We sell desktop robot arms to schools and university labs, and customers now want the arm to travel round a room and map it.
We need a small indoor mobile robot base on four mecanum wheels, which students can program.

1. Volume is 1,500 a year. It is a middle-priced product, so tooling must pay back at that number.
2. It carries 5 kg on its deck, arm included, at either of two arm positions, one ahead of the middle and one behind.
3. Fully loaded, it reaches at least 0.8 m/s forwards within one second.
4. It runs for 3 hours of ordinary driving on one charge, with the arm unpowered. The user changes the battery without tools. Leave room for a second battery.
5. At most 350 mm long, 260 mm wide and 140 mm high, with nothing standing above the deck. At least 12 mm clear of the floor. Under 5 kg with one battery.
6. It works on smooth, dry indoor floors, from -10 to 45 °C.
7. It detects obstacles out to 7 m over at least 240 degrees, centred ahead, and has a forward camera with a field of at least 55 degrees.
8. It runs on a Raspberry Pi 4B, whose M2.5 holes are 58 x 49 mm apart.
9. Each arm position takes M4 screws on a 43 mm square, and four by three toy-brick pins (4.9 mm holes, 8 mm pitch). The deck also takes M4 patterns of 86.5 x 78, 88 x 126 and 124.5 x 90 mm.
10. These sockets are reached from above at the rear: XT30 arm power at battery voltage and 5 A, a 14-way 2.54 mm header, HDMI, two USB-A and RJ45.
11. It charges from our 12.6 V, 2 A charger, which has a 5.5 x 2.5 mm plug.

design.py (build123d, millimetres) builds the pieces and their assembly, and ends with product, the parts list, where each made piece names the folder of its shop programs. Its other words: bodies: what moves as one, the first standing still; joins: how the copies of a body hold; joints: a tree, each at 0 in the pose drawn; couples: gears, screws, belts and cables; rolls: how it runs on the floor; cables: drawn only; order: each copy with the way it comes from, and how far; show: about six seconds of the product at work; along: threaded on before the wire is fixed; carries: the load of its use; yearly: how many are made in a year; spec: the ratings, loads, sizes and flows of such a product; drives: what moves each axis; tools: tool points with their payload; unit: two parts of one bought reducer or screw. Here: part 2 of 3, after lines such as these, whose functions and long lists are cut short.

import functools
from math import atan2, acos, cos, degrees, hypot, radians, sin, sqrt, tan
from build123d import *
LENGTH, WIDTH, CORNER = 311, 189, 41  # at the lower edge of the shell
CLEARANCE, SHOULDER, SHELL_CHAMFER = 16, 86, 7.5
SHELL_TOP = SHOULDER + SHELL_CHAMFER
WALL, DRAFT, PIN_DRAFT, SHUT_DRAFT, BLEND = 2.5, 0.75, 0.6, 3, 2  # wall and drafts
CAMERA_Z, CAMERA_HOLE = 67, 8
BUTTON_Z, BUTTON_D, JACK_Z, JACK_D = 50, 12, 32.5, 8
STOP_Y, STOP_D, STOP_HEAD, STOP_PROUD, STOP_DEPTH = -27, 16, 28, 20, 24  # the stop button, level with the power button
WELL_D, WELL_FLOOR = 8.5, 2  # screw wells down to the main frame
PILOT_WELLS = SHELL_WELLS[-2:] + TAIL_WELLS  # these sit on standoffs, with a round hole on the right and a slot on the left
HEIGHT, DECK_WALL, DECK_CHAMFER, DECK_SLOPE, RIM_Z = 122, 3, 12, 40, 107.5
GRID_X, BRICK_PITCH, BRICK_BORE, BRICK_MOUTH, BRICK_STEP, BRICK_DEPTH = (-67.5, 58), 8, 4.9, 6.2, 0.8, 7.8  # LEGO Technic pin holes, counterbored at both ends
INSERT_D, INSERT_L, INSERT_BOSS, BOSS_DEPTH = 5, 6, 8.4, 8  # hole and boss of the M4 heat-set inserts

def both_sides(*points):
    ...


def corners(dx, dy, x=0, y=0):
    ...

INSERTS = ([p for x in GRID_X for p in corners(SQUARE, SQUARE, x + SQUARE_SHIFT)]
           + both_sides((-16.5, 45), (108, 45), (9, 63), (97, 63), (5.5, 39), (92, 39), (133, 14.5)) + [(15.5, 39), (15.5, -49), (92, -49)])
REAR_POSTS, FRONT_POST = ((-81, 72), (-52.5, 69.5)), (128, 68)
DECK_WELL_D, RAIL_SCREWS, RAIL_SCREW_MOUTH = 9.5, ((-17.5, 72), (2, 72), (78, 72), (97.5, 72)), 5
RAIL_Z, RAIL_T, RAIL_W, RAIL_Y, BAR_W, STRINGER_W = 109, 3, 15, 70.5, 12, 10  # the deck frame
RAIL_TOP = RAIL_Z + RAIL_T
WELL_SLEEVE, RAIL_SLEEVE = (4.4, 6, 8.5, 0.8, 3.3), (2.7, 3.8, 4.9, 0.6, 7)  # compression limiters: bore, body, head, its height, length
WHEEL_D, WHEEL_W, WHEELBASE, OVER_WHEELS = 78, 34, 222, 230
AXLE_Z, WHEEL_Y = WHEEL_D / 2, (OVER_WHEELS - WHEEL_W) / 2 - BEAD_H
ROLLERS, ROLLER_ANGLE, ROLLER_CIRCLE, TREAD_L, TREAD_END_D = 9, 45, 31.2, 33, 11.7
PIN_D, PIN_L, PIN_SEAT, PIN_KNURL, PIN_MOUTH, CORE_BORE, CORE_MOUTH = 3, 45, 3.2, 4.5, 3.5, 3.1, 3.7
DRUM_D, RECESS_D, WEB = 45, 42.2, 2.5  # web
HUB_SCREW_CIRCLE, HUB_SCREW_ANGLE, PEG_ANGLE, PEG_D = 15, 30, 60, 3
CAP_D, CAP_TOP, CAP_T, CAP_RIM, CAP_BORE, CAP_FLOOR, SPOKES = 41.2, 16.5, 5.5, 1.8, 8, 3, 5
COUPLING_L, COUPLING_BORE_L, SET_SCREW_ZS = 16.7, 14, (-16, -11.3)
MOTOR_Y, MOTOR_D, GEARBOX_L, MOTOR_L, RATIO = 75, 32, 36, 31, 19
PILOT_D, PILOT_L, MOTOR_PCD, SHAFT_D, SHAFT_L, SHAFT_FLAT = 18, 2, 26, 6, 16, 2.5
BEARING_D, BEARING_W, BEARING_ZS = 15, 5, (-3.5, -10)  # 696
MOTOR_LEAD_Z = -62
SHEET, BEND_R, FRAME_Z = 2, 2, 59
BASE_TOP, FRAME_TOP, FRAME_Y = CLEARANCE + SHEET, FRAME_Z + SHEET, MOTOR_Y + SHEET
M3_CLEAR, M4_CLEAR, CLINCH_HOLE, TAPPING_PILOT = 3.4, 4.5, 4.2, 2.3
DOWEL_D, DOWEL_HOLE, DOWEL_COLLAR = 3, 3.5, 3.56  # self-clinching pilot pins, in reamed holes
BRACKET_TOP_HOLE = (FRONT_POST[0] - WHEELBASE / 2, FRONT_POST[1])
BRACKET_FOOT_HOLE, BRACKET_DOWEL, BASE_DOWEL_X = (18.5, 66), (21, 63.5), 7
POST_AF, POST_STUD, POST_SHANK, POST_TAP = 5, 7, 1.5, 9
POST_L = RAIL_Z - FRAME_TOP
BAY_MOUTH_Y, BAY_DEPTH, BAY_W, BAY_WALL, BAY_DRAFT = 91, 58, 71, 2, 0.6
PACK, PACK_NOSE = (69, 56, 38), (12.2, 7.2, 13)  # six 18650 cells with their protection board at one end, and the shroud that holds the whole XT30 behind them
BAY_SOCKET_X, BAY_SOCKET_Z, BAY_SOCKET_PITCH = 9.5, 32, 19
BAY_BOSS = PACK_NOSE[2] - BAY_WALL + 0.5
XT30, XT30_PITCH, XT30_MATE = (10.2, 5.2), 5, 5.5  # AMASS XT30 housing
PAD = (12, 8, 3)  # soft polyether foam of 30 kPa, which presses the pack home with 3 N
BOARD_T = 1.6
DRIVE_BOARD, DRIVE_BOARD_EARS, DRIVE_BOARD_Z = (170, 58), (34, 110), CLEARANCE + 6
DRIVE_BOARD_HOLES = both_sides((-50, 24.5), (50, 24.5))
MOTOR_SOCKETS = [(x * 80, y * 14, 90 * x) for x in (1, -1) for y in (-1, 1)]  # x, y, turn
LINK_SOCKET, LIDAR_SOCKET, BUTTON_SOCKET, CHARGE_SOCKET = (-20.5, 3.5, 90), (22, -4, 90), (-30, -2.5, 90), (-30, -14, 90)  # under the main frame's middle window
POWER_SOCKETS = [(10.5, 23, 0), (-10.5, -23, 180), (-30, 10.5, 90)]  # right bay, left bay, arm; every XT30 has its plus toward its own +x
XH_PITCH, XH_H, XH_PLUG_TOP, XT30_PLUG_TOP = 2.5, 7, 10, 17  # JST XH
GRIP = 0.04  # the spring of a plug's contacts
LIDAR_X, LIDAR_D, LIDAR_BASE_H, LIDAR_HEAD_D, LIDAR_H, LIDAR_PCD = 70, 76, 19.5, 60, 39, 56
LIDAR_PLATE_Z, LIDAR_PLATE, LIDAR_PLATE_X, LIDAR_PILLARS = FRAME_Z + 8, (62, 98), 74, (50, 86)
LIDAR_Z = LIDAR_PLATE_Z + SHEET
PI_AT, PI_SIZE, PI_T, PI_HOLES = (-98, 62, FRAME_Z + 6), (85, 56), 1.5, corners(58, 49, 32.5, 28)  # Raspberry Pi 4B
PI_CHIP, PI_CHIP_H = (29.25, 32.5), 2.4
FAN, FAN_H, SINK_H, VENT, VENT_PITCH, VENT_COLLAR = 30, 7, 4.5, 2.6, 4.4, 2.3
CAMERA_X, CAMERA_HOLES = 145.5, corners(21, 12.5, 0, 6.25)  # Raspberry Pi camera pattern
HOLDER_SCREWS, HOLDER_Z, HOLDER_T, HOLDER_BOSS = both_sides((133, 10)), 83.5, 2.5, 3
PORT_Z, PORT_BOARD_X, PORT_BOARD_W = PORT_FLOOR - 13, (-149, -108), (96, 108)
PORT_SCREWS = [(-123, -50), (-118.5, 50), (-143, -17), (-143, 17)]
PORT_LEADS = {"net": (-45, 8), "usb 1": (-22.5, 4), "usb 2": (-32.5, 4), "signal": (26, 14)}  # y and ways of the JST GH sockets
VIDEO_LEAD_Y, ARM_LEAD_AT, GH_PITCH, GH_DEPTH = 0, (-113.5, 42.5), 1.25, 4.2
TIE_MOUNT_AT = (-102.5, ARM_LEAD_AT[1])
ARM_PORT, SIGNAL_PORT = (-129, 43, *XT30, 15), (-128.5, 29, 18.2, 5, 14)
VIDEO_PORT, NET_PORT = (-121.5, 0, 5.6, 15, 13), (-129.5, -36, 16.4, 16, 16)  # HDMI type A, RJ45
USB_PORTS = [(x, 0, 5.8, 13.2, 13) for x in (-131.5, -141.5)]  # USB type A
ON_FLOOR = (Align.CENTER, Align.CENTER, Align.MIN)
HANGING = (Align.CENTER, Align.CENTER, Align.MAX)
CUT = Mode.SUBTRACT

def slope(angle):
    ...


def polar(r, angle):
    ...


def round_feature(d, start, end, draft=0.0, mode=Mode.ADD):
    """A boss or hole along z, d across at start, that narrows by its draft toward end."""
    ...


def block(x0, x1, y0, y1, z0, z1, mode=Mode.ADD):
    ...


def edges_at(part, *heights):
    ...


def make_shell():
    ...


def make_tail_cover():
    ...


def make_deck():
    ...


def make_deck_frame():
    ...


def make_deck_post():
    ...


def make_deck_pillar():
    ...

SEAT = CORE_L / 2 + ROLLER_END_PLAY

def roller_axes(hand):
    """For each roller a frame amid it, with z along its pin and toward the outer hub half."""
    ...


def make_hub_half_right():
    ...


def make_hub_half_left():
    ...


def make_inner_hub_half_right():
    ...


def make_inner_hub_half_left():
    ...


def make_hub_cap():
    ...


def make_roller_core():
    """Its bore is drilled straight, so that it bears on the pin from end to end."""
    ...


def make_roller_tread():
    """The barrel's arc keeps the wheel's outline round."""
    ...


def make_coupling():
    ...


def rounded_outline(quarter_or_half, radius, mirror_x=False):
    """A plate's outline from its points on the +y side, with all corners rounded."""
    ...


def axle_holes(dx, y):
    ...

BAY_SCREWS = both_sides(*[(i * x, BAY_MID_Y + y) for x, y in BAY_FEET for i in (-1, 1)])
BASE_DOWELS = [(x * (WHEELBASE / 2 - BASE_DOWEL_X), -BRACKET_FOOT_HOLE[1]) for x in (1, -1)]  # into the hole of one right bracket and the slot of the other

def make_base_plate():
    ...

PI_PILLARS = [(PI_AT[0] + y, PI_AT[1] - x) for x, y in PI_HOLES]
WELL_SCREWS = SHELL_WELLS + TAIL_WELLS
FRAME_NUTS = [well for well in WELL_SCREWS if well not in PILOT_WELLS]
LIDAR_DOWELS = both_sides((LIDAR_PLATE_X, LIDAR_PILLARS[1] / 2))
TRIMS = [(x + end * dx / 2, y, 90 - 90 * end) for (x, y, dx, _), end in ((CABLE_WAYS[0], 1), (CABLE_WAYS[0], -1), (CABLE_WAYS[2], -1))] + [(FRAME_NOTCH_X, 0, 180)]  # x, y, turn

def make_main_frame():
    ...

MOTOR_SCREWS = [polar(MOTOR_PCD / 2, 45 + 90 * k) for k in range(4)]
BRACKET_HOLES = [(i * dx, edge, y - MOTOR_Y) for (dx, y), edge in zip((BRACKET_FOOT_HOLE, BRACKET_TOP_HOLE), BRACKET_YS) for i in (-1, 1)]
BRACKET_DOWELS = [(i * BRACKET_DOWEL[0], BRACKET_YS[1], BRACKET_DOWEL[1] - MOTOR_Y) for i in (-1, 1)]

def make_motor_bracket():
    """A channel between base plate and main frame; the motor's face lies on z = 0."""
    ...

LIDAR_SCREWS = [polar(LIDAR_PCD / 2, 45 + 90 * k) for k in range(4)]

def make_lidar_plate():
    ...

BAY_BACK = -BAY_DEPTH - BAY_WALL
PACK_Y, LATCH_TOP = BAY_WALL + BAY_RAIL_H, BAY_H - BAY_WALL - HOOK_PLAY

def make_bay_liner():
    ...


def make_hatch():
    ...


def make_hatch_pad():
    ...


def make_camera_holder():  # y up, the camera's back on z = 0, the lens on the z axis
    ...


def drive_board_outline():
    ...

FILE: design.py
def port_board_outline():
    (x0, x1), (narrow, wide) = PORT_BOARD_X, PORT_BOARD_W
    return rounded_outline([(x1, wide / 2), (-128, wide / 2), (-133, narrow / 2), (x0, narrow / 2)], 2)


def bare_board(outline, screws, *legs):
    """legs: (hole, places, pitch) for each kind of connector with two thick legs; a place is x, y and the turn of their line."""
    with BuildPart() as part:
        extrude(outline, amount=BOARD_T, dir=(0, 0, 1))
        with Locations(*screws):
            round_feature(3.2, 0, BOARD_T, mode=CUT)
        for d, places, pitch in legs:
            with Locations(*[Pos(x, y) * Rot(0, 0, turn) for x, y, turn in places]), GridLocations(pitch, 0, 2, 1):
                round_feature(d, 0, BOARD_T, mode=CUT)
    return part.part


def make_drive_board():
    return bare_board(drive_board_outline(), DRIVE_BOARD_HOLES, (1.8, POWER_SOCKETS, XT30_PITCH))


def make_port_board():
    across = lambda *ports: [(*port[:2], 90) for port in ports]
    return bare_board(port_board_outline(), PORT_SCREWS, (1.8, [(*ARM_PORT[:2], 0)], XT30_PITCH), (1.75, across(ARM_LEAD_AT), 5.4), (1.5, across(*USB_PORTS), USB_PORTS[0][3]),
                      (1.3, across(VIDEO_PORT), VIDEO_PORT[3]), (3.45, across((NET_PORT[0] + 1.75, NET_PORT[1])), 11.43))


# ======================================================================== Bought units

def make_gearbox_housing():
    with BuildPart() as part:
        round_feature(MOTOR_D, 0, -GEARBOX_L)
        chamfer(edges_at(part, 0), 0.5)
        round_feature(PILOT_D, 0, PILOT_L)
        round_feature(BEARING_D, PILOT_L, BEARING_ZS[1], mode=CUT)
        round_feature(MOTOR_D - 5, BEARING_ZS[1], -GEARBOX_L, mode=CUT)  # the ring gear
        with Locations(*MOTOR_SCREWS):
            round_feature(3, 0, -6, mode=CUT)
    return part.part


def make_gearbox_output():
    """Output shaft with its flat, and the two planet carriers."""
    with BuildPart() as part:
        round_feature(SHAFT_D - 0.02, SHAFT_L, BEARING_ZS[1] - 0.5)
        chamfer(edges_at(part, SHAFT_L), 0.4)
        block(-SHAFT_D, SHAFT_D, SHAFT_FLAT, SHAFT_D, PILOT_L + 2, SHAFT_L, CUT)
        for z in (BEARING_ZS[1] - 0.5, -23):
            round_feature(MOTOR_D - 8, z, z - 3)
            with PolarLocations(8.2, 3):
                round_feature(9.8, z - 3.5, z - 11.5)
                round_feature(3, z - 3, max(z - 12.5, 1 - GEARBOX_L))
        round_feature(6, -14.5, -23)
    return part.part


def make_output_bearing():
    with BuildPart() as part:
        round_feature(BEARING_D, 0, BEARING_W)
        round_feature(SHAFT_D, 0, BEARING_W, mode=CUT)
        for z in (0, BEARING_W - 0.3):
            with BuildSketch(Plane.XY.offset(z)):
                Circle(6.4)
                Circle(4.4, mode=CUT)
            extrude(amount=0.3, mode=CUT)
    return part.part


def make_motor_stator():
    """Can, wound stator, Hall sensors and the outlet of the lead."""
    front, back = -GEARBOX_L, -GEARBOX_L - MOTOR_L
    with BuildPart() as part:
        round_feature(MOTOR_D, front, back)
        chamfer(edges_at(part, back), 1)
        with Locations(Pos(0, 0, MOTOR_LEAD_Z) * Rot(0, 90, 0)):
            round_feature(6, 0, MOTOR_D / 2 + 1.5)
        round_feature(16.6, front - 3, back + 5, mode=CUT)
        for z in (front - 3, back + 8):
            round_feature(MOTOR_D - 3, z, z - 3, mode=CUT)
        round_feature(3.04, front, back + 1, mode=CUT)
    return part.part


def make_motor_rotor():
    """Shaft, magnet and sun pinion."""
    with BuildPart() as part:
        round_feature(3, -27, -GEARBOX_L - MOTOR_L + 1.5)
        round_feature(16, -GEARBOX_L - 6, -GEARBOX_L - MOTOR_L + 8)
        round_feature(6, -26.5, 1.5 - GEARBOX_L)
    return part.part


def make_lidar_base():
    with BuildPart() as part:
        round_feature(LIDAR_D, 0, LIDAR_BASE_H, 2)
        fillet(edges_at(part, LIDAR_BASE_H), 3)
        round_feature(30.1, LIDAR_BASE_H, LIDAR_BASE_H - 8, mode=CUT)
        block(-LIDAR_D / 2 - 2, -LIDAR_D / 2 + 4, -6, 6, 3, 10)
        with Locations(*LIDAR_SCREWS):
            round_feature(3, 0, 6, mode=CUT)
    return part.part


def make_lidar_head():
    scan = (SHELL_TOP + RIM_Z) / 2 - LIDAR_Z
    with BuildPart() as part:
        round_feature(LIDAR_HEAD_D, LIDAR_BASE_H + 0.5, LIDAR_H, 1)
        fillet(edges_at(part, LIDAR_H), 2)
        round_feature(30, LIDAR_BASE_H + 0.5, LIDAR_BASE_H - 7.95)
        for y, d in ((-11, 6), (10, 10)):  # laser and lens
            with Locations(Pos(0, y, scan) * Rot(0, 90, 0)):
                round_feature(d, LIDAR_HEAD_D / 2, LIDAR_HEAD_D / 2 - 8, mode=CUT)
    return part.part


PI_END, PI_USB_Y, PI_NET_Y, PI_USB_Z, PI_NET_Z = PI_SIZE[0] + 2.5, 27, 45.75, (5.5, 14), 7
PI_VIDEO_X, PI_HEADER, PI_CAMERA = 39.5, (32.5, 52.5), (46.5, 11.5)


def make_computer():
    with BuildPart() as part:
        with BuildSketch():
            RectangleRounded(*PI_SIZE, 3, align=Align.MIN)
            with Locations(*PI_HOLES):
                Circle(1.35, mode=CUT)
        extrude(amount=PI_T)
        for y in (9, PI_USB_Y):
            block(PI_END - 17.5, PI_END, y - 7.2, y + 7.2, PI_T, PI_T + 16)
            for z in PI_USB_Z:
                block(PI_END - 9, PI_END, y - 6, y + 6, z - 2.25, z + 2.25, CUT)
        block(PI_END - 21.5, PI_END, PI_NET_Y - 8, PI_NET_Y + 8, PI_T, PI_T + 13.5)
        block(PI_END - 13, PI_END, PI_NET_Y - 5.85, PI_NET_Y + 5.85, PI_NET_Z - 3.4, PI_NET_Z + 3.4, CUT)
        for x, w, h in ((11.2, 9, 3.2), (26, 7, 3.2), (PI_VIDEO_X, 7, 3.2), (54, 7, 6)):  # USB-C, two micro HDMI, audio
            block(x - w / 2, x + w / 2, -1, 7, PI_T, PI_T + h)
        block(PI_VIDEO_X - 2.9, PI_VIDEO_X + 2.9, -1, 4, PI_T + 0.5, PI_T + 2.7, CUT)
        for (x, y), size in ((PI_HEADER, (50.8, 5, 2.5)), (PI_CHIP, (15, 15, PI_CHIP_H)), (PI_CAMERA, (3, 21, 5.5)), ((45, 32.5), (10, 14, 1))):
            with Locations((x, y, PI_T)):
                Box(*size, align=ON_FLOOR)
        with Locations((*PI_HEADER, PI_T)):
            Box(49, 3.2, 8.5, align=ON_FLOOR)
        block(-2, 12, 22, 34, -1.4, 0)  # memory card
    return part.part


def make_heat_sink():
    with BuildPart() as part:
        Box(FAN, FAN, SINK_H, align=ON_FLOOR)
        with Locations((0, 0, 1.2)), GridLocations(2.9, 0, 10, 1):
            Box(1.9, FAN, SINK_H, align=ON_FLOOR, mode=CUT)
    return part.part


def make_fan_frame():
    """Its motor stands on four struts at the outlet."""
    with BuildPart() as part:
        with BuildSketch():
            RectangleRounded(FAN, FAN, 2.5)
            Circle(FAN / 2 - 0.8, mode=CUT)
        extrude(amount=FAN_H)
        with PolarLocations(0, 2, 45, 180):
            Box(FAN, 1.6, 1, align=ON_FLOOR)
        round_feature(14, 0, 1)
        round_feature(12, 1, FAN_H - 1.55)
    return part.part


def make_fan_impeller():
    with BuildPart() as part:
        round_feature(14, 1.5, FAN_H - 0.5)
        with PolarLocations(10, 7), Locations(Pos(0, 0, FAN_H / 2 + 0.5) * Rot(40, 0, 0)):
            Box(7, 6, 0.6)
        round_feature(12.1, 1.5, FAN_H - 1.5, mode=CUT)
    return part.part


def make_camera():
    with BuildPart() as part:
        with BuildSketch():
            with Locations((0, 2.6)):
                RectangleRounded(25, 24, 1)
            with Locations(*CAMERA_HOLES):
                Circle(1.15, mode=CUT)
        extrude(amount=1)
        block(-4.3, 4.3, -4.3, 4.3, 1, 5)
        round_feature(7, 5, 8.8)
        round_feature(4.6, 8.8, 8.1, 55, CUT)
        block(-10, 10, -9.4, -5.4, -2.5, 0)  # socket of the flat cable
    return part.part


def make_battery():
    with BuildPart() as part:
        with BuildSketch(Plane.XY.offset(-BAY_DEPTH)):
            with Locations((0, PACK_Y + PACK[2] / 2)):
                RectangleRounded(PACK[0], PACK[2], 3)
        extrude(amount=PACK[1])
        with Locations((BAY_SOCKET_X, BAY_SOCKET_Z, -BAY_DEPTH)):
            Box(*PACK_NOSE, align=HANGING)
            chamfer(edges_at(part, -BAY_DEPTH - PACK_NOSE[2]), 0.5)
        with Locations((BAY_SOCKET_X, BAY_SOCKET_Z, -BAY_DEPTH - PACK_NOSE[2])):
            Box(XT30[0] + 0.1, XT30[1] + 0.1, XT30_MATE, align=ON_FLOOR, mode=CUT)
        front, top = PACK[1] - BAY_DEPTH, PACK_Y + PACK[2]  # the pull tab, folded down
        block(-9, 9, top - 2, top, front, front + 1.2)
        block(-9, 9, top - 13, top, front + 0.7, front + 1.2)
    return part.part


def make_bay_socket():
    with BuildPart() as part:
        with BuildSketch():
            SlotCenterToCenter(BAY_SOCKET_PITCH, 7)
            with GridLocations(BAY_SOCKET_PITCH, 0, 2, 1):
                Circle(1.25, mode=CUT)
        extrude(amount=-2)
        block(-XT30[0] / 2, XT30[0] / 2, -XT30[1] / 2, XT30[1] / 2, -4, XT30_MATE)
        chamfer(edges_at(part, XT30_MATE), 0.6)
    return part.part


def socket(size, hollow):
    """A connector's housing that stands on z = 0, open at the top."""
    with BuildPart() as part:
        Box(*size, align=ON_FLOOR)
        with Locations((0, 0, size[2])):
            Box(*hollow, align=HANGING, mode=CUT)
    return part.part


def plug(nose, grip):
    """A plug whose shoulder lies on z = 0, with its nose toward -z."""
    with BuildPart() as part:
        Box(nose[0] + GRIP, nose[1] + GRIP, nose[2], align=HANGING)
        Box(*grip, align=ON_FLOOR)
    return part.part


def xh_hollow(ways):
    return XH_PITCH * (ways - 1) + 3.3, 4.2, XH_H - 2


def make_xh_socket(ways):
    return socket((XH_PITCH * (ways - 1) + 4.9, 5.8, XH_H), xh_hollow(ways))


def make_xh_plug(ways):
    return plug(xh_hollow(ways), (XH_PITCH * (ways - 1) + 4.8, 4.2, XH_PLUG_TOP - XH_H))


def gh_hollow(ways):
    return GH_PITCH * (ways - 1) + 2.5, 3, GH_DEPTH - 1


def make_gh_socket(ways):
    return socket((GH_PITCH * (ways - 1) + 4.5, 4.2, GH_DEPTH), gh_hollow(ways))


def make_gh_plug(ways):
    return plug(gh_hollow(ways), (GH_PITCH * (ways - 1) + 3.7, 3.6, 2.5))


def make_arm_port():
    with BuildPart() as part:
        with BuildSketch() as body:
            Rectangle(*XT30)
            chamfer(body.vertices().group_by(Axis.X)[0], 1.4)
        extrude(amount=ARM_PORT[4])
        with BuildSketch(Plane.XY.offset(ARM_PORT[4])):
            offset(body.sketch_local, -0.7, kind=Kind.INTERSECTION)
            with GridLocations(XT30_PITCH, 0, 2, 1):
                Circle(1, mode=CUT)
        extrude(amount=-6, mode=CUT)
    return part.part


def make_signal_port():
    with BuildPart() as part:
        Box(*SIGNAL_PORT[2:], align=ON_FLOOR)
        with Locations((0, 0, SIGNAL_PORT[4])), GridLocations(2.54, 2.54, 7, 2):
            Box(1.2, 1.2, 6, align=HANGING, mode=CUT)
    return part.part


def shielded_port(port, bevel, tongue_x):
    _, _, dx, dy, h = port
    with BuildPart() as part:
        with BuildSketch() as body:
            Rectangle(dx, dy)
            chamfer(body.vertices().group_by(Axis.X)[0], bevel)
        extrude(amount=h)
        with BuildSketch(Plane.XY.offset(h)):
            offset(body.sketch_local, -0.4, kind=Kind.INTERSECTION)
        extrude(amount=-9, mode=CUT)
        with Locations((tongue_x, 0)):
            Box(1.6, dy - 3, h - 0.8, align=ON_FLOOR)
    return part.part


def make_net_port():
    _, _, dx, dy, h = NET_PORT
    with BuildPart() as part:
        Box(dx, dy, h, align=ON_FLOOR)
        for x0, x1, w in ((-5.5, 2.5, 11.9), (2.5, 4.5, 6.3), (4.5, 6, 4)):
            block(x0, x1, -w / 2, w / 2, 3, h, CUT)
    return part.part


def panel_fitting(d, bezel, proud, depth, face):
    """A round button or jack; the panel's face lies on z = 0."""
    with BuildPart() as part:
        round_feature(bezel, 0, proud)
        chamfer(edges_at(part, proud), proud / 2)
        round_feature(d, 0, -9)
        round_feature(d - 1.6, -9, -depth)
        with BuildSketch(Plane.XY.offset(proud)):
            Circle(face[0] / 2)
            Circle(face[1] / 2, mode=CUT)
        extrude(amount=-face[2], mode=CUT)
    return part.part


def make_stop_button():
    """A mushroom head on its collar; the panel's face lies on z = 0."""
    with BuildPart() as part:
        round_feature(20, 0, 8)
        round_feature(STOP_HEAD, 8, STOP_PROUD)
        fillet(edges_at(part, STOP_PROUD), 3)
        round_feature(STOP_D, 0, -9)
        round_feature(STOP_D - 1.6, -9, -STOP_DEPTH)
    return part.part


def nut(d, flats, height):
    with BuildPart() as part:
        with BuildSketch():
            RegularPolygon(flats / 2, 6, major_radius=False)
            Circle(d / 2, mode=CUT)
        extrude(amount=height)
    return part.part


def bush(bore, *steps):
    """Inserts, clinch nuts and standoffs: (diameter, from, to) for each step."""
    with BuildPart() as part:
        for step in steps:
            round_feature(*step)
        Cylinder(bore / 2, 40, mode=CUT)
    return part.part


def limiter(bore, body, head, height, length):
    return bush(bore, (body, 0, length), (head, length - height, length))


def dowel(length):
    """A self-clinching pilot pin, flush with the back of its sheet on z = 0."""
    with BuildPart() as part:
        round_feature(DOWEL_COLLAR, 0, SHEET)
        round_feature(DOWEL_D, SHEET, length - 1.5)
        round_feature(DOWEL_D, length - 1.5, length, 20)
    return part.part


def screw(d, length, head_d, head_h, key, dome=0.0, point=None):
    """The head bears on z = 0 and the shank points to -z. key: the hexagon socket, or 0 for a cross recess."""
    tip, point = (0.38 * d, 0.12 * d) if point is None else (0.1 * d, point)
    with BuildPart() as part:
        with BuildSketch(Plane.XZ):
            with BuildLine():
                rim, crown = (head_d / 2, head_h * (1 - dome) - 0.1), (head_d / 2 * (1 - 0.65 * dome) - 0.1, head_h)
                Polyline(crown, (0, head_h), (0, -length), (tip, -length), (d / 2, point - length), (d / 2, 0), (head_d / 2, 0), rim)
                RadiusArc(crown, rim, head_d * 0.6)
            make_face()
        revolve()
        with BuildSketch(Plane.XY.offset(head_h)):
            if key:
                RegularPolygon(key / 2, 6, major_radius=False)
            else:
                Rectangle(d, d / 4)
                Rectangle(d / 4, d)
        extrude(amount=-0.6 * head_h, mode=CUT)
    return part.part


def make_set_screw():
    with BuildPart() as part:
        round_feature(3, 0, -4)
        chamfer(edges_at(part, -4), 0.36)
        with BuildSketch():
            RegularPolygon(0.75, 6, major_radius=False)
        extrude(amount=-1.5, mode=CUT)
    return part.part


def make_edge_trim():
    """The sheet's edge lies on x = 0 and its underside on z = 0."""
    with BuildPart() as part:
        block(-1, 4, -13, 13, -1, SHEET + 1)
        block(0, 4, -13, 13, 0, SHEET, CUT)
    return part.part


def make_tie_mount():
    with BuildPart() as part:
        Box(6, 12, 5, align=ON_FLOOR)
        block(-3, 3, -3.8, 3.8, 1.3, 3.7, CUT)
    return part.part


def make_roller_pin():
    with BuildPart() as part:
        round_feature(PIN_D - 0.03, 0, -PIN_L)
        round_feature(PIN_D + 0.08, PIN_KNURL - PIN_L, -PIN_L)
        chamfer(edges_at(part, 0, -PIN_L), 0.3)
    return part.part


# ======================================================================== Places

FLIP = Rot(180, 0, 0)
WHEELS = ["front right", "front left", "rear right", "rear left"]
WHEEL_XS, WHEEL_SIDES = (1, 1, -1, -1), (-1, 1, -1, 1)
HANDS = [x * side for x, side in zip(WHEEL_XS, WHEEL_SIDES)]  # the top rollers form an X
WHEEL_ANGLES, CAP_ANGLES = (11, 17, 28, 10), (60, 0, 120, 0)


def on_side(side, x, y, z):
    """A frame with z outward and y up, on the right (-1) or left (1) side."""
    return Pos(x, side * y, z) * Rot(0, 0, 90 + 90 * side) * Rot(90, 0, 0)


AXLES = [on_side(side, x * WHEELBASE / 2, MOTOR_Y, AXLE_Z) for x, side in zip(WHEEL_XS, WHEEL_SIDES)]
MOTORS = [axle * Rot(0, 0, 90 - 90 * hand) for axle, hand in zip(AXLES, HANDS)]  # each lead points to the middle
SHAFTS = [axle * Rot(0, 0, angle) for axle, angle in zip(AXLES, WHEEL_ANGLES)]
HUBS = [shaft * Pos(0, 0, WHEEL_Y - MOTOR_Y) for shaft in SHAFTS]
ROLLER_PLACES = [hub * axis for hub, hand in zip(HUBS, HANDS) for axis in roller_axes(hand)]
BAYS = [on_side(side, 0, BAY_MOUTH_Y, BASE_TOP) for side in (-1, 1)]
BAY_SOCKETS = [bay * Pos(BAY_SOCKET_X, BAY_SOCKET_Z, BAY_BACK - BAY_BOSS) for bay in BAYS]
PI = Pos(*PI_AT) * Rot(0, 0, -90)
SINK = PI * Pos(*PI_CHIP, PI_T + PI_CHIP_H)
CAMERA = Pos(CAMERA_X, 0, CAMERA_Z) * Rot(0, 0, 90) * Rot(90, 0, 0)
LIDAR = Pos(LIDAR_X, 0, LIDAR_Z)


def on_drive_board(x, y, turn, up=0.0):
    return Pos(x, y, DRIVE_BOARD_Z + BOARD_T + up) * Rot(0, 0, turn)


def on_port_edge(y, out=0.0, height=2.1):
    """A side-entry socket at the port board's front edge, its mouth toward +x."""
    return Pos(PORT_BOARD_X[1] - GH_DEPTH - 0.5 + out, y, PORT_Z + height) * Rot(0, 0, 90) * Rot(90, 0, 0)


def in_rear_wall(z, inward=0.0):
    return Pos(-LENGTH / 2 + (z - CLEARANCE) * slope(DRAFT), 0, z) * Rot(0, DRAFT - 90, 0) * Pos(0, 0, -inward)


def at_computer_end(y, z):
    return PI * Pos(PI_END, y, z) * Rot(0, 0, 90) * Rot(90, 0, 0)


if __name__ == "__main__":
    m3x6, m3x8 = (screw(3, length, 5.7, 1.65, 2, 0.85) for length in (6, 8))
    m4x10, m4x16 = (screw(4, length, 7.6, 2.2, 2.5, 0.85) for length in (10, 16))
    tapping, small_tapping = screw(2.9, 9.5, 5.5, 2.4, 0, 0.5, 2.3), screw(2.2, 6.5, 4.2, 1.8, 0, 0.5, 1.8)
    rail_screw, computer_screw = screw(2.5, 10, 4.5, 2.5, 2, 0.05), screw(2.5, 6, 4.5, 2.5, 2, 0.05)
    right_half, left_half, cap, coupling, set_screw = make_hub_half_right(), make_hub_half_left(), make_hub_cap(), make_coupling(), make_set_screw()
    inner_right_half, inner_left_half = make_inner_hub_half_right(), make_inner_hub_half_left()
    pillar, well_sleeve, rail_sleeve, short_dowel, long_dowel = make_deck_pillar(), limiter(*WELL_SLEEVE), limiter(*RAIL_SLEEVE), dowel(6), dowel(12)
    core, tread, pin = make_roller_core(), make_roller_tread(), make_roller_pin()
    bracket, housing, output, bearing, stator, rotor = make_motor_bracket(), make_gearbox_housing(), make_gearbox_output(), make_output_bearing(), make_motor_stator(), make_motor_rotor()
    liner, hatch, pad, bay_socket, post, trim = make_bay_liner(), make_hatch(), make_hatch_pad(), make_bay_socket(), make_deck_post(), make_edge_trim()
    insert, clinch_nut = bush(4, (INSERT_D, 0, -INSERT_L)), bush(3, (6.3, 0, 1.5), (CLINCH_HOLE, 0, -0.9))
    shell_standoff, board_standoff, lidar_standoff, computer_standoff = (bush(d, (CLINCH_HOLE, 0, length)) for d, length in ((3, 4), (3, 6), (3, 8), (2.5, 6)))
    xh_sockets, xh_plugs = ({n: make(n) for n in (2, 4, 5, 8)} for make in (make_xh_socket, make_xh_plug))
    gh_sockets, gh_plugs = ({n: make(n) for n in (4, 8, 14)} for make in (make_gh_socket, make_gh_plug))
    power_socket, power_plug = socket((*XT30, 10), (8.8, 3.8, 6)), plug((8.8, 3.8, 6), (*XT30, XT30_PLUG_TOP - 10))
    usb_port, usb_plug = shielded_port(USB_PORTS[0], 0.5, 1), plug((12, 4.5, 9), (15, 7.6, 14))
    assembly = Compound(children=[
        Location() * make_shell(),  # Shell-1
        Location() * make_tail_cover(),  # Tail cover-1
        Location() * make_deck(),  # Deck-1
        *[Pos(x, y, HEIGHT - BOSS_DEPTH + INSERT_L) * insert for x, y in INSERTS],  # Deck insert
        Pos(0, 0, RAIL_Z) * make_deck_frame(),  # Deck frame-1
        *[Pos(x, y, FRAME_TOP) * post for x, y in both_sides(FRONT_POST)],  # Deck post
        *[Pos(x, y, FRAME_TOP) * pillar for x, y in both_sides(*REAR_POSTS)],  # Deck pillar
        *[Pos(x, y, FRAME_Z) * FLIP * m4x10 for x, y in both_sides(*REAR_POSTS)],  # Pillar screw with thread lock
        *[Pos(x, y, RAIL_TOP) * well_sleeve for x, y in both_sides(*REAR_POSTS)],  # Well sleeve
        *[Pos(x, y, RAIL_TOP + WELL_SLEEVE[-1]) * m4x16 for x, y in both_sides(*REAR_POSTS)],  # Deck screw
        *[Pos(x, y, RAIL_TOP) * rail_sleeve for x, y in both_sides(*RAIL_SCREWS)],  # Rail sleeve
        *[Pos(x, y, RAIL_TOP + RAIL_SLEEVE[-1]) * rail_screw for x, y in both_sides(*RAIL_SCREWS)],  # Rail screw
        *[Pos(x, y, RAIL_TOP) * m3x8 for x, y in both_sides(FRONT_POST)],  # Post screw
        *[Pos(x, y, FRAME_TOP + WELL_FLOOR) * m3x6 for x, y in WELL_SCREWS],  # Shell screw
        Pos(0, 0, CLEARANCE) * make_base_plate(),  # Base plate-1
        Pos(0, 0, FRAME_Z) * make_main_frame(),  # Main frame-1
        *[Pos(x, y, FRAME_Z) * FLIP * clinch_nut for x, y in FRAME_NUTS],  # Frame nut
        *[Pos(x, y, FRAME_Z) * shell_standoff for x, y in PILOT_WELLS],  # Shell standoff
        *[Pos(x, y, CLEARANCE) * FLIP * clinch_nut for x, y in BAY_SCREWS],  # Base nut
        *[Pos(x, y, CLEARANCE) * short_dowel for x, y in BASE_DOWELS],  # Base pin
        *[axle * Pos(x, y - SHEET, z) * Rot(-90, 0, 0) * short_dowel for axle in AXLES for x, y, z in BRACKET_DOWELS],  # Bracket pin
        *[Pos(x, y, FRAME_Z) * long_dowel for x, y in LIDAR_DOWELS],  # Lidar pin
        *[axle * Pos(x, y, z) * Rot(90 if y > 0 else -90, 0, 0) * Pos(0, 0, SHEET) * clinch_nut for axle in AXLES for x, y, z in BRACKET_HOLES],  # Bracket nut
        *[Pos(x, y, FRAME_Z) * Rot(0, 0, turn) * trim for x, y, turn in TRIMS],  # Edge trim
        Pos(*TIE_MOUNT_AT, FRAME_TOP) * make_tie_mount(),  # Tie mount-1
        *[axle * bracket for axle in AXLES],  # Motor bracket
        *[Pos(x, y, CLEARANCE) * FLIP * m3x6 for x, y in axle_holes(*BRACKET_FOOT_HOLE)],  # Frame screw with thread lock
        *[Pos(x, y, FRAME_TOP) * m3x6 for x, y in axle_holes(*BRACKET_TOP_HOLE)[2:]],  # Frame screw with thread lock
        *[motor * housing for motor in MOTORS],  # Gearbox housing
        *[motor * stator for motor in MOTORS],  # Motor stator
        *[motor * rotor for motor in MOTORS],  # Motor rotor
        *[shaft * output for shaft in SHAFTS],  # Gearbox output
        *[motor * Pos(0, 0, z) * bearing for motor in MOTORS for z in BEARING_ZS],  # Output bearing
        *[axle * Pos(x, y, SHEET) * m3x6 for axle in AXLES for x, y in MOTOR_SCREWS],  # Motor screw with thread lock
        *[hub * coupling for hub in HUBS],  # Coupling
        *[hub * Pos(0, SHAFT_FLAT + 4, z) * Rot(-90, 0, 0) * set_screw for hub in HUBS for z in SET_SCREW_ZS],  # Set screw with thread lock
        *[hub * left_half for hub, hand in zip(HUBS, HANDS) if hand < 0],  # Hub half left
        *[hub * right_half for hub, hand in zip(HUBS, HANDS) if hand > 0],  # Hub half right
        *[hub * FLIP * inner_left_half for hub, hand in zip(HUBS, HANDS) if hand < 0],  # Inner hub half left
        *[hub * FLIP * inner_right_half for hub, hand in zip(HUBS, HANDS) if hand > 0],  # Inner hub half right
        *[hub * Pos(*polar(HUB_SCREW_CIRCLE, hand * HUB_SCREW_ANGLE + 120 * k), WEB) * tapping for hub, hand in zip(HUBS, HANDS) for k in range(3)],  # Hub screw
        *[hub * Rot(0, 0, angle) * cap for hub, angle in zip(HUBS, CAP_ANGLES)],  # Hub cap
        *[hub * Pos(0, 0, WEB + CAP_FLOOR) * m4x10 for hub in HUBS],  # Wheel screw with nylon patch
        *[place * core for place in ROLLER_PLACES],  # Roller core
        *[place * tread for place in ROLLER_PLACES],  # Roller tread
        *[place * Pos(0, 0, SEAT + PIN_SEAT) * pin for place in ROLLER_PLACES],  # Roller pin
        *[bay * liner for bay in BAYS],  # Bay liner

        *[Pos(x, y, BASE_TOP + BAY_WALL) * m3x6 for x, y in BAY_SCREWS],  # Liner screw
        *[place * bay_socket for place in BAY_SOCKETS],  # Bay socket
        *[place * Pos(i * BAY_SOCKET_PITCH / 2, 0, -2) * FLIP * small_tapping for place in BAY_SOCKETS for i in (-1, 1)],  # Socket screw
        BAYS[0] * make_battery(),  # Battery-1
        *[bay * hatch for bay in BAYS],  # Battery hatch
        *[bay * Pos(0, PACK_Y + PACK[2] / 2, -PAD[2]) * pad for bay in BAYS],  # Hatch pad
        Pos(0, 0, DRIVE_BOARD_Z) * make_drive_board(),  # Drive board-1
        *[Pos(x, y, CLEARANCE) * board_standoff for x, y in DRIVE_BOARD_HOLES],  # Board standoff
        *[on_drive_board(x, y, 0) * m3x6 for x, y in DRIVE_BOARD_HOLES],  # Board screw
        *[on_drive_board(*p) * xh_sockets[8] for p in (*MOTOR_SOCKETS, LINK_SOCKET)],  # XH8 socket
        *[on_drive_board(*p, XH_H) * xh_plugs[8] for p in (*MOTOR_SOCKETS, LINK_SOCKET)],  # XH8 plug
        on_drive_board(*LIDAR_SOCKET) * xh_sockets[4],  # XH4 socket-1
        on_drive_board(*LIDAR_SOCKET, XH_H) * xh_plugs[4],  # XH4 plug-1
        on_drive_board(*BUTTON_SOCKET) * xh_sockets[5],  # XH5 socket-1
        on_drive_board(*BUTTON_SOCKET, XH_H) * xh_plugs[5],  # XH5 plug-1
        on_drive_board(*CHARGE_SOCKET) * xh_sockets[2],  # XH2 socket-1
        on_drive_board(*CHARGE_SOCKET, XH_H) * xh_plugs[2],  # XH2 plug-1
        *[on_drive_board(*p) * power_socket for p in POWER_SOCKETS],  # XT30 socket
        *[on_drive_board(*p, 10) * power_plug for p in POWER_SOCKETS],  # XT30 plug
        Pos(LIDAR_X, 0, LIDAR_PLATE_Z) * make_lidar_plate(),  # Lidar plate-1
        *[Pos(x, y, FRAME_Z) * lidar_standoff for x, y in corners(*LIDAR_PILLARS, LIDAR_PLATE_X)],  # Lidar standoff
        *[Pos(x, y, LIDAR_Z) * m3x6 for x, y in corners(*LIDAR_PILLARS, LIDAR_PLATE_X)],  # Plate screw
        *[LIDAR * Pos(x, y, -SHEET) * FLIP * m3x6 for x, y in LIDAR_SCREWS],  # Plate screw
        LIDAR * make_lidar_base(),  # Lidar base-1
        LIDAR * make_lidar_head(),  # Lidar head-1
        PI * make_computer(),  # Computer-1
        SINK * make_heat_sink(),  # Heat sink-1
        SINK * Pos(0, 0, SINK_H) * make_fan_frame(),  # Fan frame-1
        SINK * Pos(0, 0, SINK_H) * make_fan_impeller(),  # Fan impeller-1
        *[Pos(x, y, FRAME_Z) * computer_standoff for x, y in PI_PILLARS],  # Computer standoff
        *[PI * Pos(x, y, PI_T) * computer_screw for x, y in PI_HOLES],  # Computer screw
        *[at_computer_end(PI_USB_Y, z) * usb_plug for z in PI_USB_Z],  # USB plug
        at_computer_end(PI_NET_Y, PI_NET_Z) * plug((11.7, 6.8, 13), (12.5, 8, 12)),  # Network plug-1
        PI * Pos(PI_VIDEO_X, -1, PI_T + 1.6) * Rot(90, 0, 0) * plug((5.8, 2.2, 5), (12, 4, 5)),  # Video plug-1
        PI * Pos(*PI_HEADER, PI_T + 11.5) * FLIP * socket((51, 5.6, 9), (49 - GRIP, 3.2 - GRIP, 6)),  # Header plug-1
        CAMERA * make_camera_holder(),  # Camera holder-1
        CAMERA * make_camera(),  # Camera-1
        *[CAMERA * Pos(x, y, 1) * small_tapping for x, y in CAMERA_HOLES],  # Camera screw
        *[Pos(x, y, HOLDER_Z - HOLDER_T) * FLIP * tapping for x, y in HOLDER_SCREWS],  # Holder screw
        Pos(0, 0, PORT_Z - BOARD_T) * make_port_board(),  # Port board-1
        *[Pos(x, y, PORT_Z - BOARD_T) * FLIP * tapping for x, y in PORT_SCREWS],  # Port screw
        Pos(*ARM_PORT[:2], PORT_Z) * make_arm_port(),  # Arm power socket-1
        Pos(*SIGNAL_PORT[:2], PORT_Z) * make_signal_port(),  # Signal header-1
        Pos(*VIDEO_PORT[:2], PORT_Z) * shielded_port(VIDEO_PORT, 1.8, 0.3),  # HDMI socket-1
        *[Pos(*p[:2], PORT_Z) * usb_port for p in USB_PORTS],  # USB socket
        Pos(*NET_PORT[:2], PORT_Z) * make_net_port(),  # Network socket-1
        on_port_edge(VIDEO_LEAD_Y, 0, 1) * socket((15, 2, GH_DEPTH), (10.6, 0.5, 3)),  # Flat cable socket-1
        *[on_port_edge(y) * gh_sockets[4] for y, ways in PORT_LEADS.values() if ways == 4],  # GH4 socket
        *[on_port_edge(y, GH_DEPTH) * gh_plugs[4] for y, ways in PORT_LEADS.values() if ways == 4],  # GH4 plug
        on_port_edge(PORT_LEADS["net"][0]) * gh_sockets[8],  # GH8 socket-1
        on_port_edge(PORT_LEADS["net"][0], GH_DEPTH) * gh_plugs[8],  # GH8 plug-1
        on_port_edge(PORT_LEADS["signal"][0]) * gh_sockets[14],  # GH14 socket-1
        on_port_edge(PORT_LEADS["signal"][0], GH_DEPTH) * gh_plugs[14],  # GH14 plug-1
        in_rear_wall(BUTTON_Z) * panel_fitting(BUTTON_D, 14, 1.5, 18, (9.4, 8, 0.5)),  # Power button-1
        in_rear_wall(BUTTON_Z, WALL) * FLIP * Rot(0, 0, 30) * nut(BUTTON_D, 14, 2.5),  # Button nut-1
        in_rear_wall(JACK_Z) * panel_fitting(JACK_D, 10, 2, 13, (5.7, 2.5, 9)),  # Charging jack-1
        in_rear_wall(JACK_Z, WALL) * FLIP * Rot(0, 0, 30) * nut(JACK_D, 10, 2),  # Jack nut-1
        Pos(0, STOP_Y, 0) * in_rear_wall(BUTTON_Z) * make_stop_button(),  # Stop button-1
        Pos(0, STOP_Y, 0) * in_rear_wall(BUTTON_Z, WALL) * FLIP * Rot(0, 0, 30) * nut(STOP_D, 19, 2.5),  # Stop nut-1
    ])


# ======================================================================== Product

def copies(piece, count, first=1):
    return [f"{piece}-{k}" for k in range(first, first + count)]


def point(place, x=0, y=0, z=0):
    return [round(v, 3) for v in (place * Pos(x, y, z)).position]


def way(place, x=0, y=0, z=1):
    return [round(b - a, 4) for a, b in zip(place.position, (place * Pos(x, y, z)).position)]


def put(names, direction=None, travel=40):
    step = {"put": [names] if isinstance(names, str) else names}
    return {**step, "from": list(direction), "travel": travel} if direction else step


def cable(d, finish, *through):
    return {"d": d, "finish": finish, "through": [["chassis", list(at), list(heading)] for at, heading in through]}


def tapped(d, pitch, start, end, male=False):
    return {"male": male, "d": d, "pitch": pitch, "from": list(start), "to": list(end)}


def made(folder, material, finish, **more):
    return {"folder": folder, "material": material, "finish": finish, **more}


def bought(name, finish, material, grams, **more):
    return {"bought": name, "finish": finish, "material": material, "grams": grams, **more}


UP, DOWN, AHEAD, BEHIND, LEFT, RIGHT = (0, 0, 1), (0, 0, -1), (1, 0, 0), (-1, 0, 0), (0, 1, 0), (0, -1, 0)
GREY, LIGHT_GREY = "#63666b plastic", "#b4b5b3 plastic"
GEARMOTOR = "brushless motor 32 mm 12 V 10 W 6000 rpm with Hall encoder and planetary gearbox 19:1"
SCANNER = "lidar scanner 360 degrees 0.12 to 8 m, 5 V 2 W, with its motor and encoder"
COOLER = "self-adhesive heat sink 30 x 30 with fan 5 V 0.6 W 8000 rpm, 4 K/W"
HALVES = [[f"Inner hub half {half}", f"Hub half {half}"] for half in ("left-1", "right-1", "right-2", "left-2")]
LOW_SOCKETS = copies("XH8 socket", 4) + copies("XT30 socket", 2)  # motors and bays, plugged before the base is raised
WINDOW_SOCKETS = ["XH8 socket-5", "XH4 socket-1", "XH5 socket-1", "XH2 socket-1", "XT30 socket-3"]  # plugged afterwards, through the main frame
DRIVE_SOCKETS = LOW_SOCKETS + WINDOW_SOCKETS
EDGE_SOCKETS = copies("GH4 socket", 2) + ["GH8 socket-1", "GH14 socket-1"]
PORT_SOCKETS = ["Arm power socket-1", "Signal header-1", "HDMI socket-1", *copies("USB socket", 2), "Network socket-1", "Flat cable socket-1", *EDGE_SOCKETS]
IN_BASE_PLATE = copies("Board standoff", 4) + copies("Base nut", len(BAY_SCREWS)) + copies("Base pin", 2)
IN_MAIN_FRAME = copies("Frame nut", len(FRAME_NUTS)) + copies("Shell standoff", 4) + copies("Lidar standoff", 4) + copies("Lidar pin", 2) + copies("Computer standoff", 4)
SLEEVES = copies("Well sleeve", 4) + copies("Rail sleeve", 2 * len(RAIL_SCREWS))
COMPUTER_PLUGS = [*copies("USB plug", 2), "Network plug-1", "Video plug-1", "Header plug-1"]


def plugs(sockets):
    return [name.replace("socket", "plug") for name in sockets]


def of_wheel(piece, w):
    return copies(piece, ROLLERS, w * ROLLERS + 1)


def gearmotor(w):
    return [f"{piece}-{w + 1}" for piece in ("Gearbox housing", "Motor stator", "Motor rotor", "Gearbox output")] + copies("Output bearing", 2, 2 * w + 1)


def drive_steps(w):
    out = way(AXLES[w])
    return [{"group": f"{WHEELS[w]} drive", "steps": [
        put(f"Motor bracket-{w + 1}"), put(copies("Bracket nut", 2, 4 * w + 1), UP, 10), put(copies("Bracket nut", 2, 4 * w + 3) + copies("Bracket pin", 2, 2 * w + 1), DOWN, 10),
        put(gearmotor(w), way(AXLES[w], 0, 0, -1)), put(copies("Motor screw with thread lock", 4, 4 * w + 1), out, 15),
        put(f"Coupling-{w + 1}", out, 25), put(copies("Set screw with thread lock", 2, 2 * w + 1), way(HUBS[w], 0, 1, 0), 10)]},
        put(f"@{WHEELS[w]} drive", DOWN, 45)]


def wheel_steps(w):
    """The hub is screwed together first. Each roller is then held between its two seats while its pin is pressed in."""
    out, steps = way(AXLES[w]), []
    for k in range(w * ROLLERS + 1, (w + 1) * ROLLERS + 1):
        place = ROLLER_PLACES[k - 1]
        steps += [{"group": f"roller {k}", "steps": [put(f"Roller core-{k}"), put(f"Roller tread-{k}", way(place))]},
                  put(f"@roller {k}", way(place, 1, 0, 0), 20), put(f"Roller pin-{k}", way(place, 0, 0, -1), 50)]
    return [{"group": f"{WHEELS[w]} wheel", "steps": [put(HALVES[w][0]), put(HALVES[w][1], out), put(copies("Hub screw", 3, 3 * w + 1), out, 30), *steps]},
            put(f"@{WHEELS[w]} wheel", out, 60), put(f"Hub cap-{w + 1}", out, 25), put(f"Wheel screw with nylon patch-{w + 1}", out, 30)]


def bay_steps(b):
    inward = way(BAYS[b], 0, 0, -1)
    return [{"group": f"bay {b + 1}", "steps": [put(f"Bay liner-{b + 1}"), put(f"Bay socket-{b + 1}", inward, 20), put(copies("Socket screw", 2, 2 * b + 1), inward, 15)]},
            put(f"@bay {b + 1}", UP, 60)]


def hatch_steps(b):
    return [{"group": f"hatch {b + 1}", "steps": [put(f"Battery hatch-{b + 1}"), put(f"Hatch pad-{b + 1}", way(BAYS[b], 0, 0, -1), 25)]}, put(f"@hatch {b + 1}", way(BAYS[b]), 30)]


XH_TOP, XT30_TOP = DRIVE_BOARD_Z + BOARD_T + XH_PLUG_TOP, DRIVE_BOARD_Z + BOARD_T + XT30_PLUG_TOP
EDGE_X, EDGE_Z = PORT_BOARD_X[1] + 2, PORT_Z + 2.1
POLES = ((XT30_PITCH / 2, "red plastic"), (-XT30_PITCH / 2, "black plastic"))


def motor_lead(w):
    """With a loop, so that the base plate can be lowered."""
    x, side, (plug_x, plug_y, _) = WHEEL_XS[w], WHEEL_SIDES[w], MOTOR_SOCKETS[w]
    return cable(3.5, "black plastic", (point(MOTORS[w], MOTOR_D / 2 + 1.5, 0, MOTOR_LEAD_Z), (-x, 0, 0)), ((x * 72, plug_y, 40), (-x, 0, 0.1)), ((x * 55, side * 31, 43), (0, side, 0.1)),
                 ((x * 67.5, side * 45, 46), (x, 0, 0.1)), ((plug_x, side * 32.5, 46.5), (0, -side, 0)), ((plug_x, plug_y + side * 7, XH_TOP), DOWN))


def bay_lead(b, offset, finish):
    """Like poles are joined: both ends are taken in their own socket's frame."""
    start, end, across = point(BAY_SOCKETS[b], offset, 0, -4), point(on_drive_board(*POWER_SOCKETS[b]), offset, 0, XT30_PLUG_TOP), way(BAY_SOCKETS[b], 0, 0, -1)
    return cable(2.4, finish, (start, across), ((end[0], end[1] / 2, start[2]), across), (end, DOWN))


def arm_lead(offset, finish):
    """With a loop, so that the base plate can be lowered."""
    (x, y, _), (end_x, end_y), (tie_x, tie_y), z = POWER_SOCKETS[2], ARM_LEAD_AT, TIE_MOUNT_AT, 53.5 + offset / 2
    return cable(2, finish, ((x, y + offset, XT30_TOP), UP), ((x - 12, y + offset, z), BEHIND), ((-62, y, z), BEHIND), ((-70, y + 8, z), LEFT), ((-62, y + 16, z), AHEAD), ((-52, y + 25, z), LEFT),
                 ((-63, tie_y + offset, z), BEHIND), *[((tie_x + end, tie_y + offset, FRAME_TOP + 2.4), BEHIND) for end in (12, -3)], ((end_x, end_y + offset, PORT_Z - BOARD_T), UP))


def tail_lead(finish, start, z, socket):
    """From the rear wall between the motors, and on at height z with a loop, so that the base plate can be lowered."""
    x, y, _ = socket
    return cable(2.5, finish, (start, AHEAD), ((-90, 0, z), AHEAD), ((-79, -14, z), RIGHT), ((-68, -32, z), AHEAD), ((-57, y - 11, z), LEFT), ((-45, y, z), AHEAD), ((x, y, XH_TOP), DOWN))


def usb_lead(k):
    x, y, z = point(at_computer_end(PI_USB_Y, PI_USB_Z[k]), -7.5, 0, 9)
    round_the_sockets = [((-97, -27.5, 76), (-1, 0.7, -0.1))] * k
    return cable(2, "black plastic", ((x, y, z), BEHIND), *round_the_sockets, ((EDGE_X, PORT_LEADS[f"usb {2 - k}"][0], EDGE_Z), BEHIND))


product = {
    "name": "MyAGV mecanum wheel mobile robot base",
    "yearly": 1500,
    "pieces": {
        "Shell": made("shell", "ABS", GREY),
        "Tail cover": made("tail_cover", "ABS", GREY),
        "Deck": made("deck", "ABS", GREY),
        "Battery hatch": made("battery_hatch", "ABS", GREY),
        "Hatch pad": made("hatch_pad", "foam", "black foam"),
        "Bay liner": made("bay_liner", "ABS V0", "black plastic"),
        "Camera holder": made("camera_holder", "ABS", "black plastic"),
        "Base plate": made("base_plate", "steel DC01", "black paint"),
        "Main frame": made("main_frame", "steel DC01", "black paint"),
        "Motor bracket": made("motor_bracket", "steel DC01", "black paint"),
        "Deck frame": made("deck_frame", "structural steel S355", "black paint"),
        "Lidar plate": made("lidar_plate", "aluminium 5052-H32", "aluminium"),
        "Deck post": made("deck_post", "brass C360", "brass", threads=[tapped(3, 0.5, (0, 0, -POST_SHANK), (0, 0, -POST_STUD), True), tapped(3, 0.5, (0, 0, POST_L), (0, 0, POST_L - POST_TAP))]),
        "Deck pillar": made("deck_pillar", "aluminium 6061-T6", "black anodised aluminium"),
        "Coupling": made("coupling", "brass C360", "brass"),
        "Hub half left": made("hub_half_left", "PA6-GF30", LIGHT_GREY),
        "Hub half right": made("hub_half_right", "PA6-GF30", LIGHT_GREY),
        "Inner hub half left": made("inner_hub_half_left", "PA6-GF30", LIGHT_GREY),
        "Inner hub half right": made("inner_hub_half_right", "PA6-GF30", LIGHT_GREY),
        "Hub cap": made("hub_cap", "ABS", "#a4a9ad plastic"),
        "Roller core": made("roller_core", "PA6", "white plastic"),
        "Roller tread": made("roller_tread", "TPU", "black rubber"),
        "Drive board": made("drive_board", "FR4", "green plastic"),
        "Port board": made("port_board", "FR4", "green plastic"),
        "Gearbox housing": bought(GEARMOTOR, "blackened steel", "steel", 62, threads=[tapped(3, 0.5, (x, y, 0), (x, y, -6)) for x, y in MOTOR_SCREWS]),
        "Gearbox output": bought(GEARMOTOR, "steel", "steel", 40),
        "Output bearing": bought(GEARMOTOR, "steel", "steel", 4),
        "Motor stator": bought(GEARMOTOR, "zinc steel", "steel", 70),
        "Motor rotor": bought(GEARMOTOR, "steel", "steel", 20),
        "Lidar base": bought(SCANNER, "black plastic", "ABS", 130, threads=[tapped(3, 0.5, (x, y, 0), (x, y, 6)) for x, y in LIDAR_SCREWS]),
        "Lidar head": bought(SCANNER, "black plastic", "ABS", 50),
        "Computer": bought("Raspberry Pi 4B computer 4 GB, 5 V 5 W, with memory card", "green plastic", "FR4", 46),
        "Heat sink": bought(COOLER, "aluminium", "aluminium", 6),
        "Fan frame": bought(COOLER, "black plastic", "PBT", 5),
        "Fan impeller": bought(COOLER, "black plastic", "PBT", 2),
        "Camera": bought("camera module 5 MP 65 degrees, 3.3 V 0.5 W", "black plastic", "FR4", 4),
        "Battery": bought("lithium-ion battery pack 3S2P 11.1 V 6.4 Ah with protection board, thermistor, XT30 contacts and pull tab", "blue plastic", "PVC", 330),
        "Bay socket": bought("XT30 panel connector 15 A", "yellow plastic", "PA6", 3),
        "Power button": bought("latching push switch 12 mm 12 V 2 A with ring LED", "stainless steel", "stainless steel", 7, threads=[tapped(BUTTON_D, 0.75, (0, 0, 0), (0, 0, -9), True)]),
        "Button nut": bought("panel nut M12x0.75", "nickel", "brass", 1, threads=[tapped(BUTTON_D, 0.75, (0, 0, 0), (0, 0, 2.5))]),
        "Charging jack": bought("DC panel jack 5.5 x 2.5, 5 A", "nickel", "brass", 4, threads=[tapped(JACK_D, 0.75, (0, 0, 0), (0, 0, -9), True)]),
        "Jack nut": bought("panel nut M8x0.75", "nickel", "brass", 0.6, threads=[tapped(JACK_D, 0.75, (0, 0, 0), (0, 0, 2))]),
        "Stop button": bought("emergency stop button 16 mm with latching 28 mm mushroom head and normally closed contact", "red plastic", "PBT", 17, threads=[tapped(STOP_D, 1, (0, 0, 0), (0, 0, -9), True)]),
        "Stop nut": bought("panel nut M16x1", "nickel", "brass", 2.4, threads=[tapped(STOP_D, 1, (0, 0, 0), (0, 0, 2.5))]),
        "Arm power socket": bought("upright XT30 board connector 15 A", "#f0b418 plastic", "PA6", 2),
        "Signal header": bought("raised socket header 2 x 7, 2.54 mm", "black plastic", "PBT", 2),
        "HDMI socket": bought("upright HDMI type A socket", "nickel", "brass", 2),
        "USB socket": bought("upright USB type A socket", "nickel", "brass", 2),
        "Network socket": bought("upright RJ45 socket", "black plastic", "PBT", 4),
        "Flat cable socket": bought("flat cable connector 20 ways 0.5 mm", "white plastic", "PA6", 0.4),
        **{f"{family}{ways} {part}": bought(f"JST {family} {ways}-way keyed {part} {amps} A", "white plastic", "PA6", round(grams * ways, 1))
           for family, amps, grams, sizes in (("XH", 3, 0.15, (2, 4, 5, 8)), ("GH", 1, 0.05, (4, 8, 14))) for ways in sizes for part in ("socket", "plug")},
        "XT30 socket": bought("XT30UPB keyed board socket 15 A", "yellow plastic", "PA6", 1),
        "XT30 plug": bought("XT30U keyed plug 15 A", "yellow plastic", "PA6", 1),
        "USB plug": bought("angled USB type A plug", "black plastic", "PVC", 4),
        "Network plug": bought("short RJ45 plug", "black plastic", "PC", 3),
        "Video plug": bought("angled micro HDMI plug for flat cable", "black plastic", "PVC", 1),
        "Header plug": bought("low crimp plug 2 x 20, 2.54 mm, 3 A", "black plastic", "PBT", 4),
        "Roller pin": bought("hardened hinge pin 3 x 45, knurled at one end", "steel", "bearing steel 100Cr6", 2.5),
        **{name: bought(f"self-clinching pilot pin 3 x {length}", "stainless steel", "stainless steel", grams) for name, length, grams in (("Base pin", 6, 0.3), ("Bracket pin", 6, 0.3), ("Lidar pin", 12, 0.7))},
        "Well sleeve": bought("headed compression limiter M4, 6 x 3.3, knurled", "brass", "brass", 0.6),
        "Rail sleeve": bought("headed compression limiter M2.5, 3.8 x 7, knurled", "brass", "brass", 0.4),
        "Deck insert": bought("heat-set insert M4 x 6, 5.4 over the knurl", "brass", "brass", 0.36, threads=[tapped(4, 0.7, (0, 0, 0), (0, 0, -INSERT_L))]),
        **{name: {"bought": "CLINCH M3"} for name in ("Frame nut", "Base nut", "Bracket nut")},
        "Edge trim": bought("adhesive-lined edge trim for 2 mm sheet, 26 long", "black plastic", "PVC", 0.5),
        "Tie mount": bought("self-adhesive cable tie mount with its tie", "black plastic", "PA6", 0.4),
        "Shell standoff": {"bought": "STANDOFF M3x4"},
        "Board standoff": {"bought": "STANDOFF M3x6"},
        "Lidar standoff": {"bought": "STANDOFF M3x8"},
        "Computer standoff": {"bought": "STANDOFF M2.5x6"},
        **{name: {"bought": "ISO7380 M3x6"} for name in ("Shell screw", "Frame screw with thread lock", "Motor screw with thread lock", "Liner screw", "Board screw", "Plate screw")},
        **{name: {"bought": "TAPPING 2.9x9.5"} for name in ("Hub screw", "Holder screw", "Port screw")},
        **{name: {"bought": "TAPPING 2.2x6.5"} for name in ("Socket screw", "Camera screw")},
        "Post screw": {"bought": "ISO7380 M3x8"},
        "Deck screw": {"bought": "ISO7380 M4x16", "finish": "blackened steel"},
        "Pillar screw with thread lock": {"bought": "ISO7380 M4x10"},
        "Rail screw": {"bought": "ISO4762 M2.5x10"},
        "Computer screw": {"bought": "ISO4762 M2.5x6"},
        "Wheel screw with nylon patch": {"bought": "ISO7380 M4x10"},
        "Set screw with thread lock": {"bought": "ISO4026 M3x4"},
    },
    "bodies": {
        "chassis": ["Base plate-1"],
        **{f"{name} wheel": [f"{piece}-{w + 1}" for piece in ("Gearbox output", "Coupling", "Hub cap", "Wheel screw with nylon patch")]
           + copies("Set screw with thread lock", 2, 2 * w + 1) + HALVES[w] + copies("Hub screw", 3, 3 * w + 1) + of_wheel("Roller pin", w) for w, name in enumerate(WHEELS)},
        **{f"{name} rotor": [f"Motor rotor-{w + 1}"] for w, name in enumerate(WHEELS)},
        **{f"roller {k}": [f"Roller core-{k}", f"Roller tread-{k}"] for k in range(1, 4 * ROLLERS + 1)},
        "lidar head": ["Lidar head-1"],
        "impeller": ["Fan impeller-1"],
    },
    "joins": [
        *[[f"Roller tread-{k}", f"Roller core-{k}", "overmould"] for k in range(1, 4 * ROLLERS + 1)],
        *[[name, HALVES[w][0], "press"] for w in range(4) for name in of_wheel("Roller pin", w)],
        *[[name, "Deck-1", "press"] for name in SLEEVES],
        *[[name, "Deck-1", "press"] for name in copies("Deck insert", len(INSERTS))],  # set hot, so that the plastic flows into the knurl
        *[[name, "Base plate-1", "press"] for name in IN_BASE_PLATE],  # here and in the next two lines, clinched: the sheet flows into an undercut
        *[[name, "Main frame-1", "press"] for name in IN_MAIN_FRAME],
        *[[name, f"Motor bracket-{w + 1}", "press"] for w in range(4) for name in copies("Bracket nut", 4, 4 * w + 1) + copies("Bracket pin", 2, 2 * w + 1)],
        *[[name, "Main frame-1", "glue"] for name in copies("Edge trim", len(TRIMS))],
        ["Tie mount-1", "Main frame-1", "glue"],
        *[[name, "Drive board-1", "solder"] for name in DRIVE_SOCKETS],
        *[[name, "Port board-1", "solder"] for name in PORT_SOCKETS],
        *[[a, b, "press"] for a, b in zip(plugs(DRIVE_SOCKETS + EDGE_SOCKETS), DRIVE_SOCKETS + EDGE_SOCKETS)],  # plugged by hand, and held by contact springs and latches
        *[[name, "Computer-1", "press"] for name in COMPUTER_PLUGS],  # plugged likewise
        ["Heat sink-1", "Computer-1", "glue"],
        *[[f"Battery hatch-{b}", f"Bay liner-{b}", "snap"] for b in (1, 2)],
        *[[f"Hatch pad-{b}", f"Battery hatch-{b}", "glue"] for b in (1, 2)],
    ],
    "joints": [
        *[{"name": name, "type": "hinge", "on": "chassis", "moves": f"{name} wheel", "at": point(HUBS[w]), "axis": LEFT} for w, name in enumerate(WHEELS)],
        *[{"name": f"{name} rotor", "type": "hinge", "on": "chassis", "moves": f"{name} rotor", "at": point(MOTORS[w], 0, 0, -GEARBOX_L), "axis": LEFT} for w, name in enumerate(WHEELS)],
        *[{"name": f"roller {k + 1}", "type": "hinge", "on": f"{WHEELS[k // ROLLERS]} wheel", "moves": f"roller {k + 1}", "at": point(place), "axis": way(place)} for k, place in enumerate(ROLLER_PLACES)],
        {"name": "lidar", "type": "hinge", "on": "chassis", "moves": "lidar head", "at": point(LIDAR, 0, 0, LIDAR_BASE_H), "axis": UP},
        {"name": "fan", "type": "hinge", "on": "chassis", "moves": "impeller", "at": point(SINK, 0, 0, SINK_H + FAN_H / 2), "axis": UP},
    ],
    "couples": [{"follows": f"{name} rotor", "drive": name, "ratio": RATIO, "between": [f"Motor rotor-{w + 1}", f"Gearbox output-{w + 1}"], "unit": True} for w, name in enumerate(WHEELS)],
    "drives": [
        *[{"joint": name, "by": [f"Motor stator-{w + 1}", f"Motor rotor-{w + 1}"], "rated": 0.25, "peak": 0.56, "speed": 1890, "brake": False} for w, name in enumerate(WHEELS)],
        {"joint": "lidar", "by": ["Lidar base-1", "Lidar head-1"], "rated": 0.01, "peak": 0.02, "speed": 2520, "brake": False},
    ],
    "rolls": {"along": AHEAD, "wheels": [[name, *of_wheel("Roller tread", w)] for w, name in enumerate(WHEELS)]},
    "tools": [{"on": "Deck-1", "at": [GRID_X[1], 0, HEIGHT], "payload_kg": 5}],
    "carries": [{"on": ["Deck-1"], "newtons": 50}],
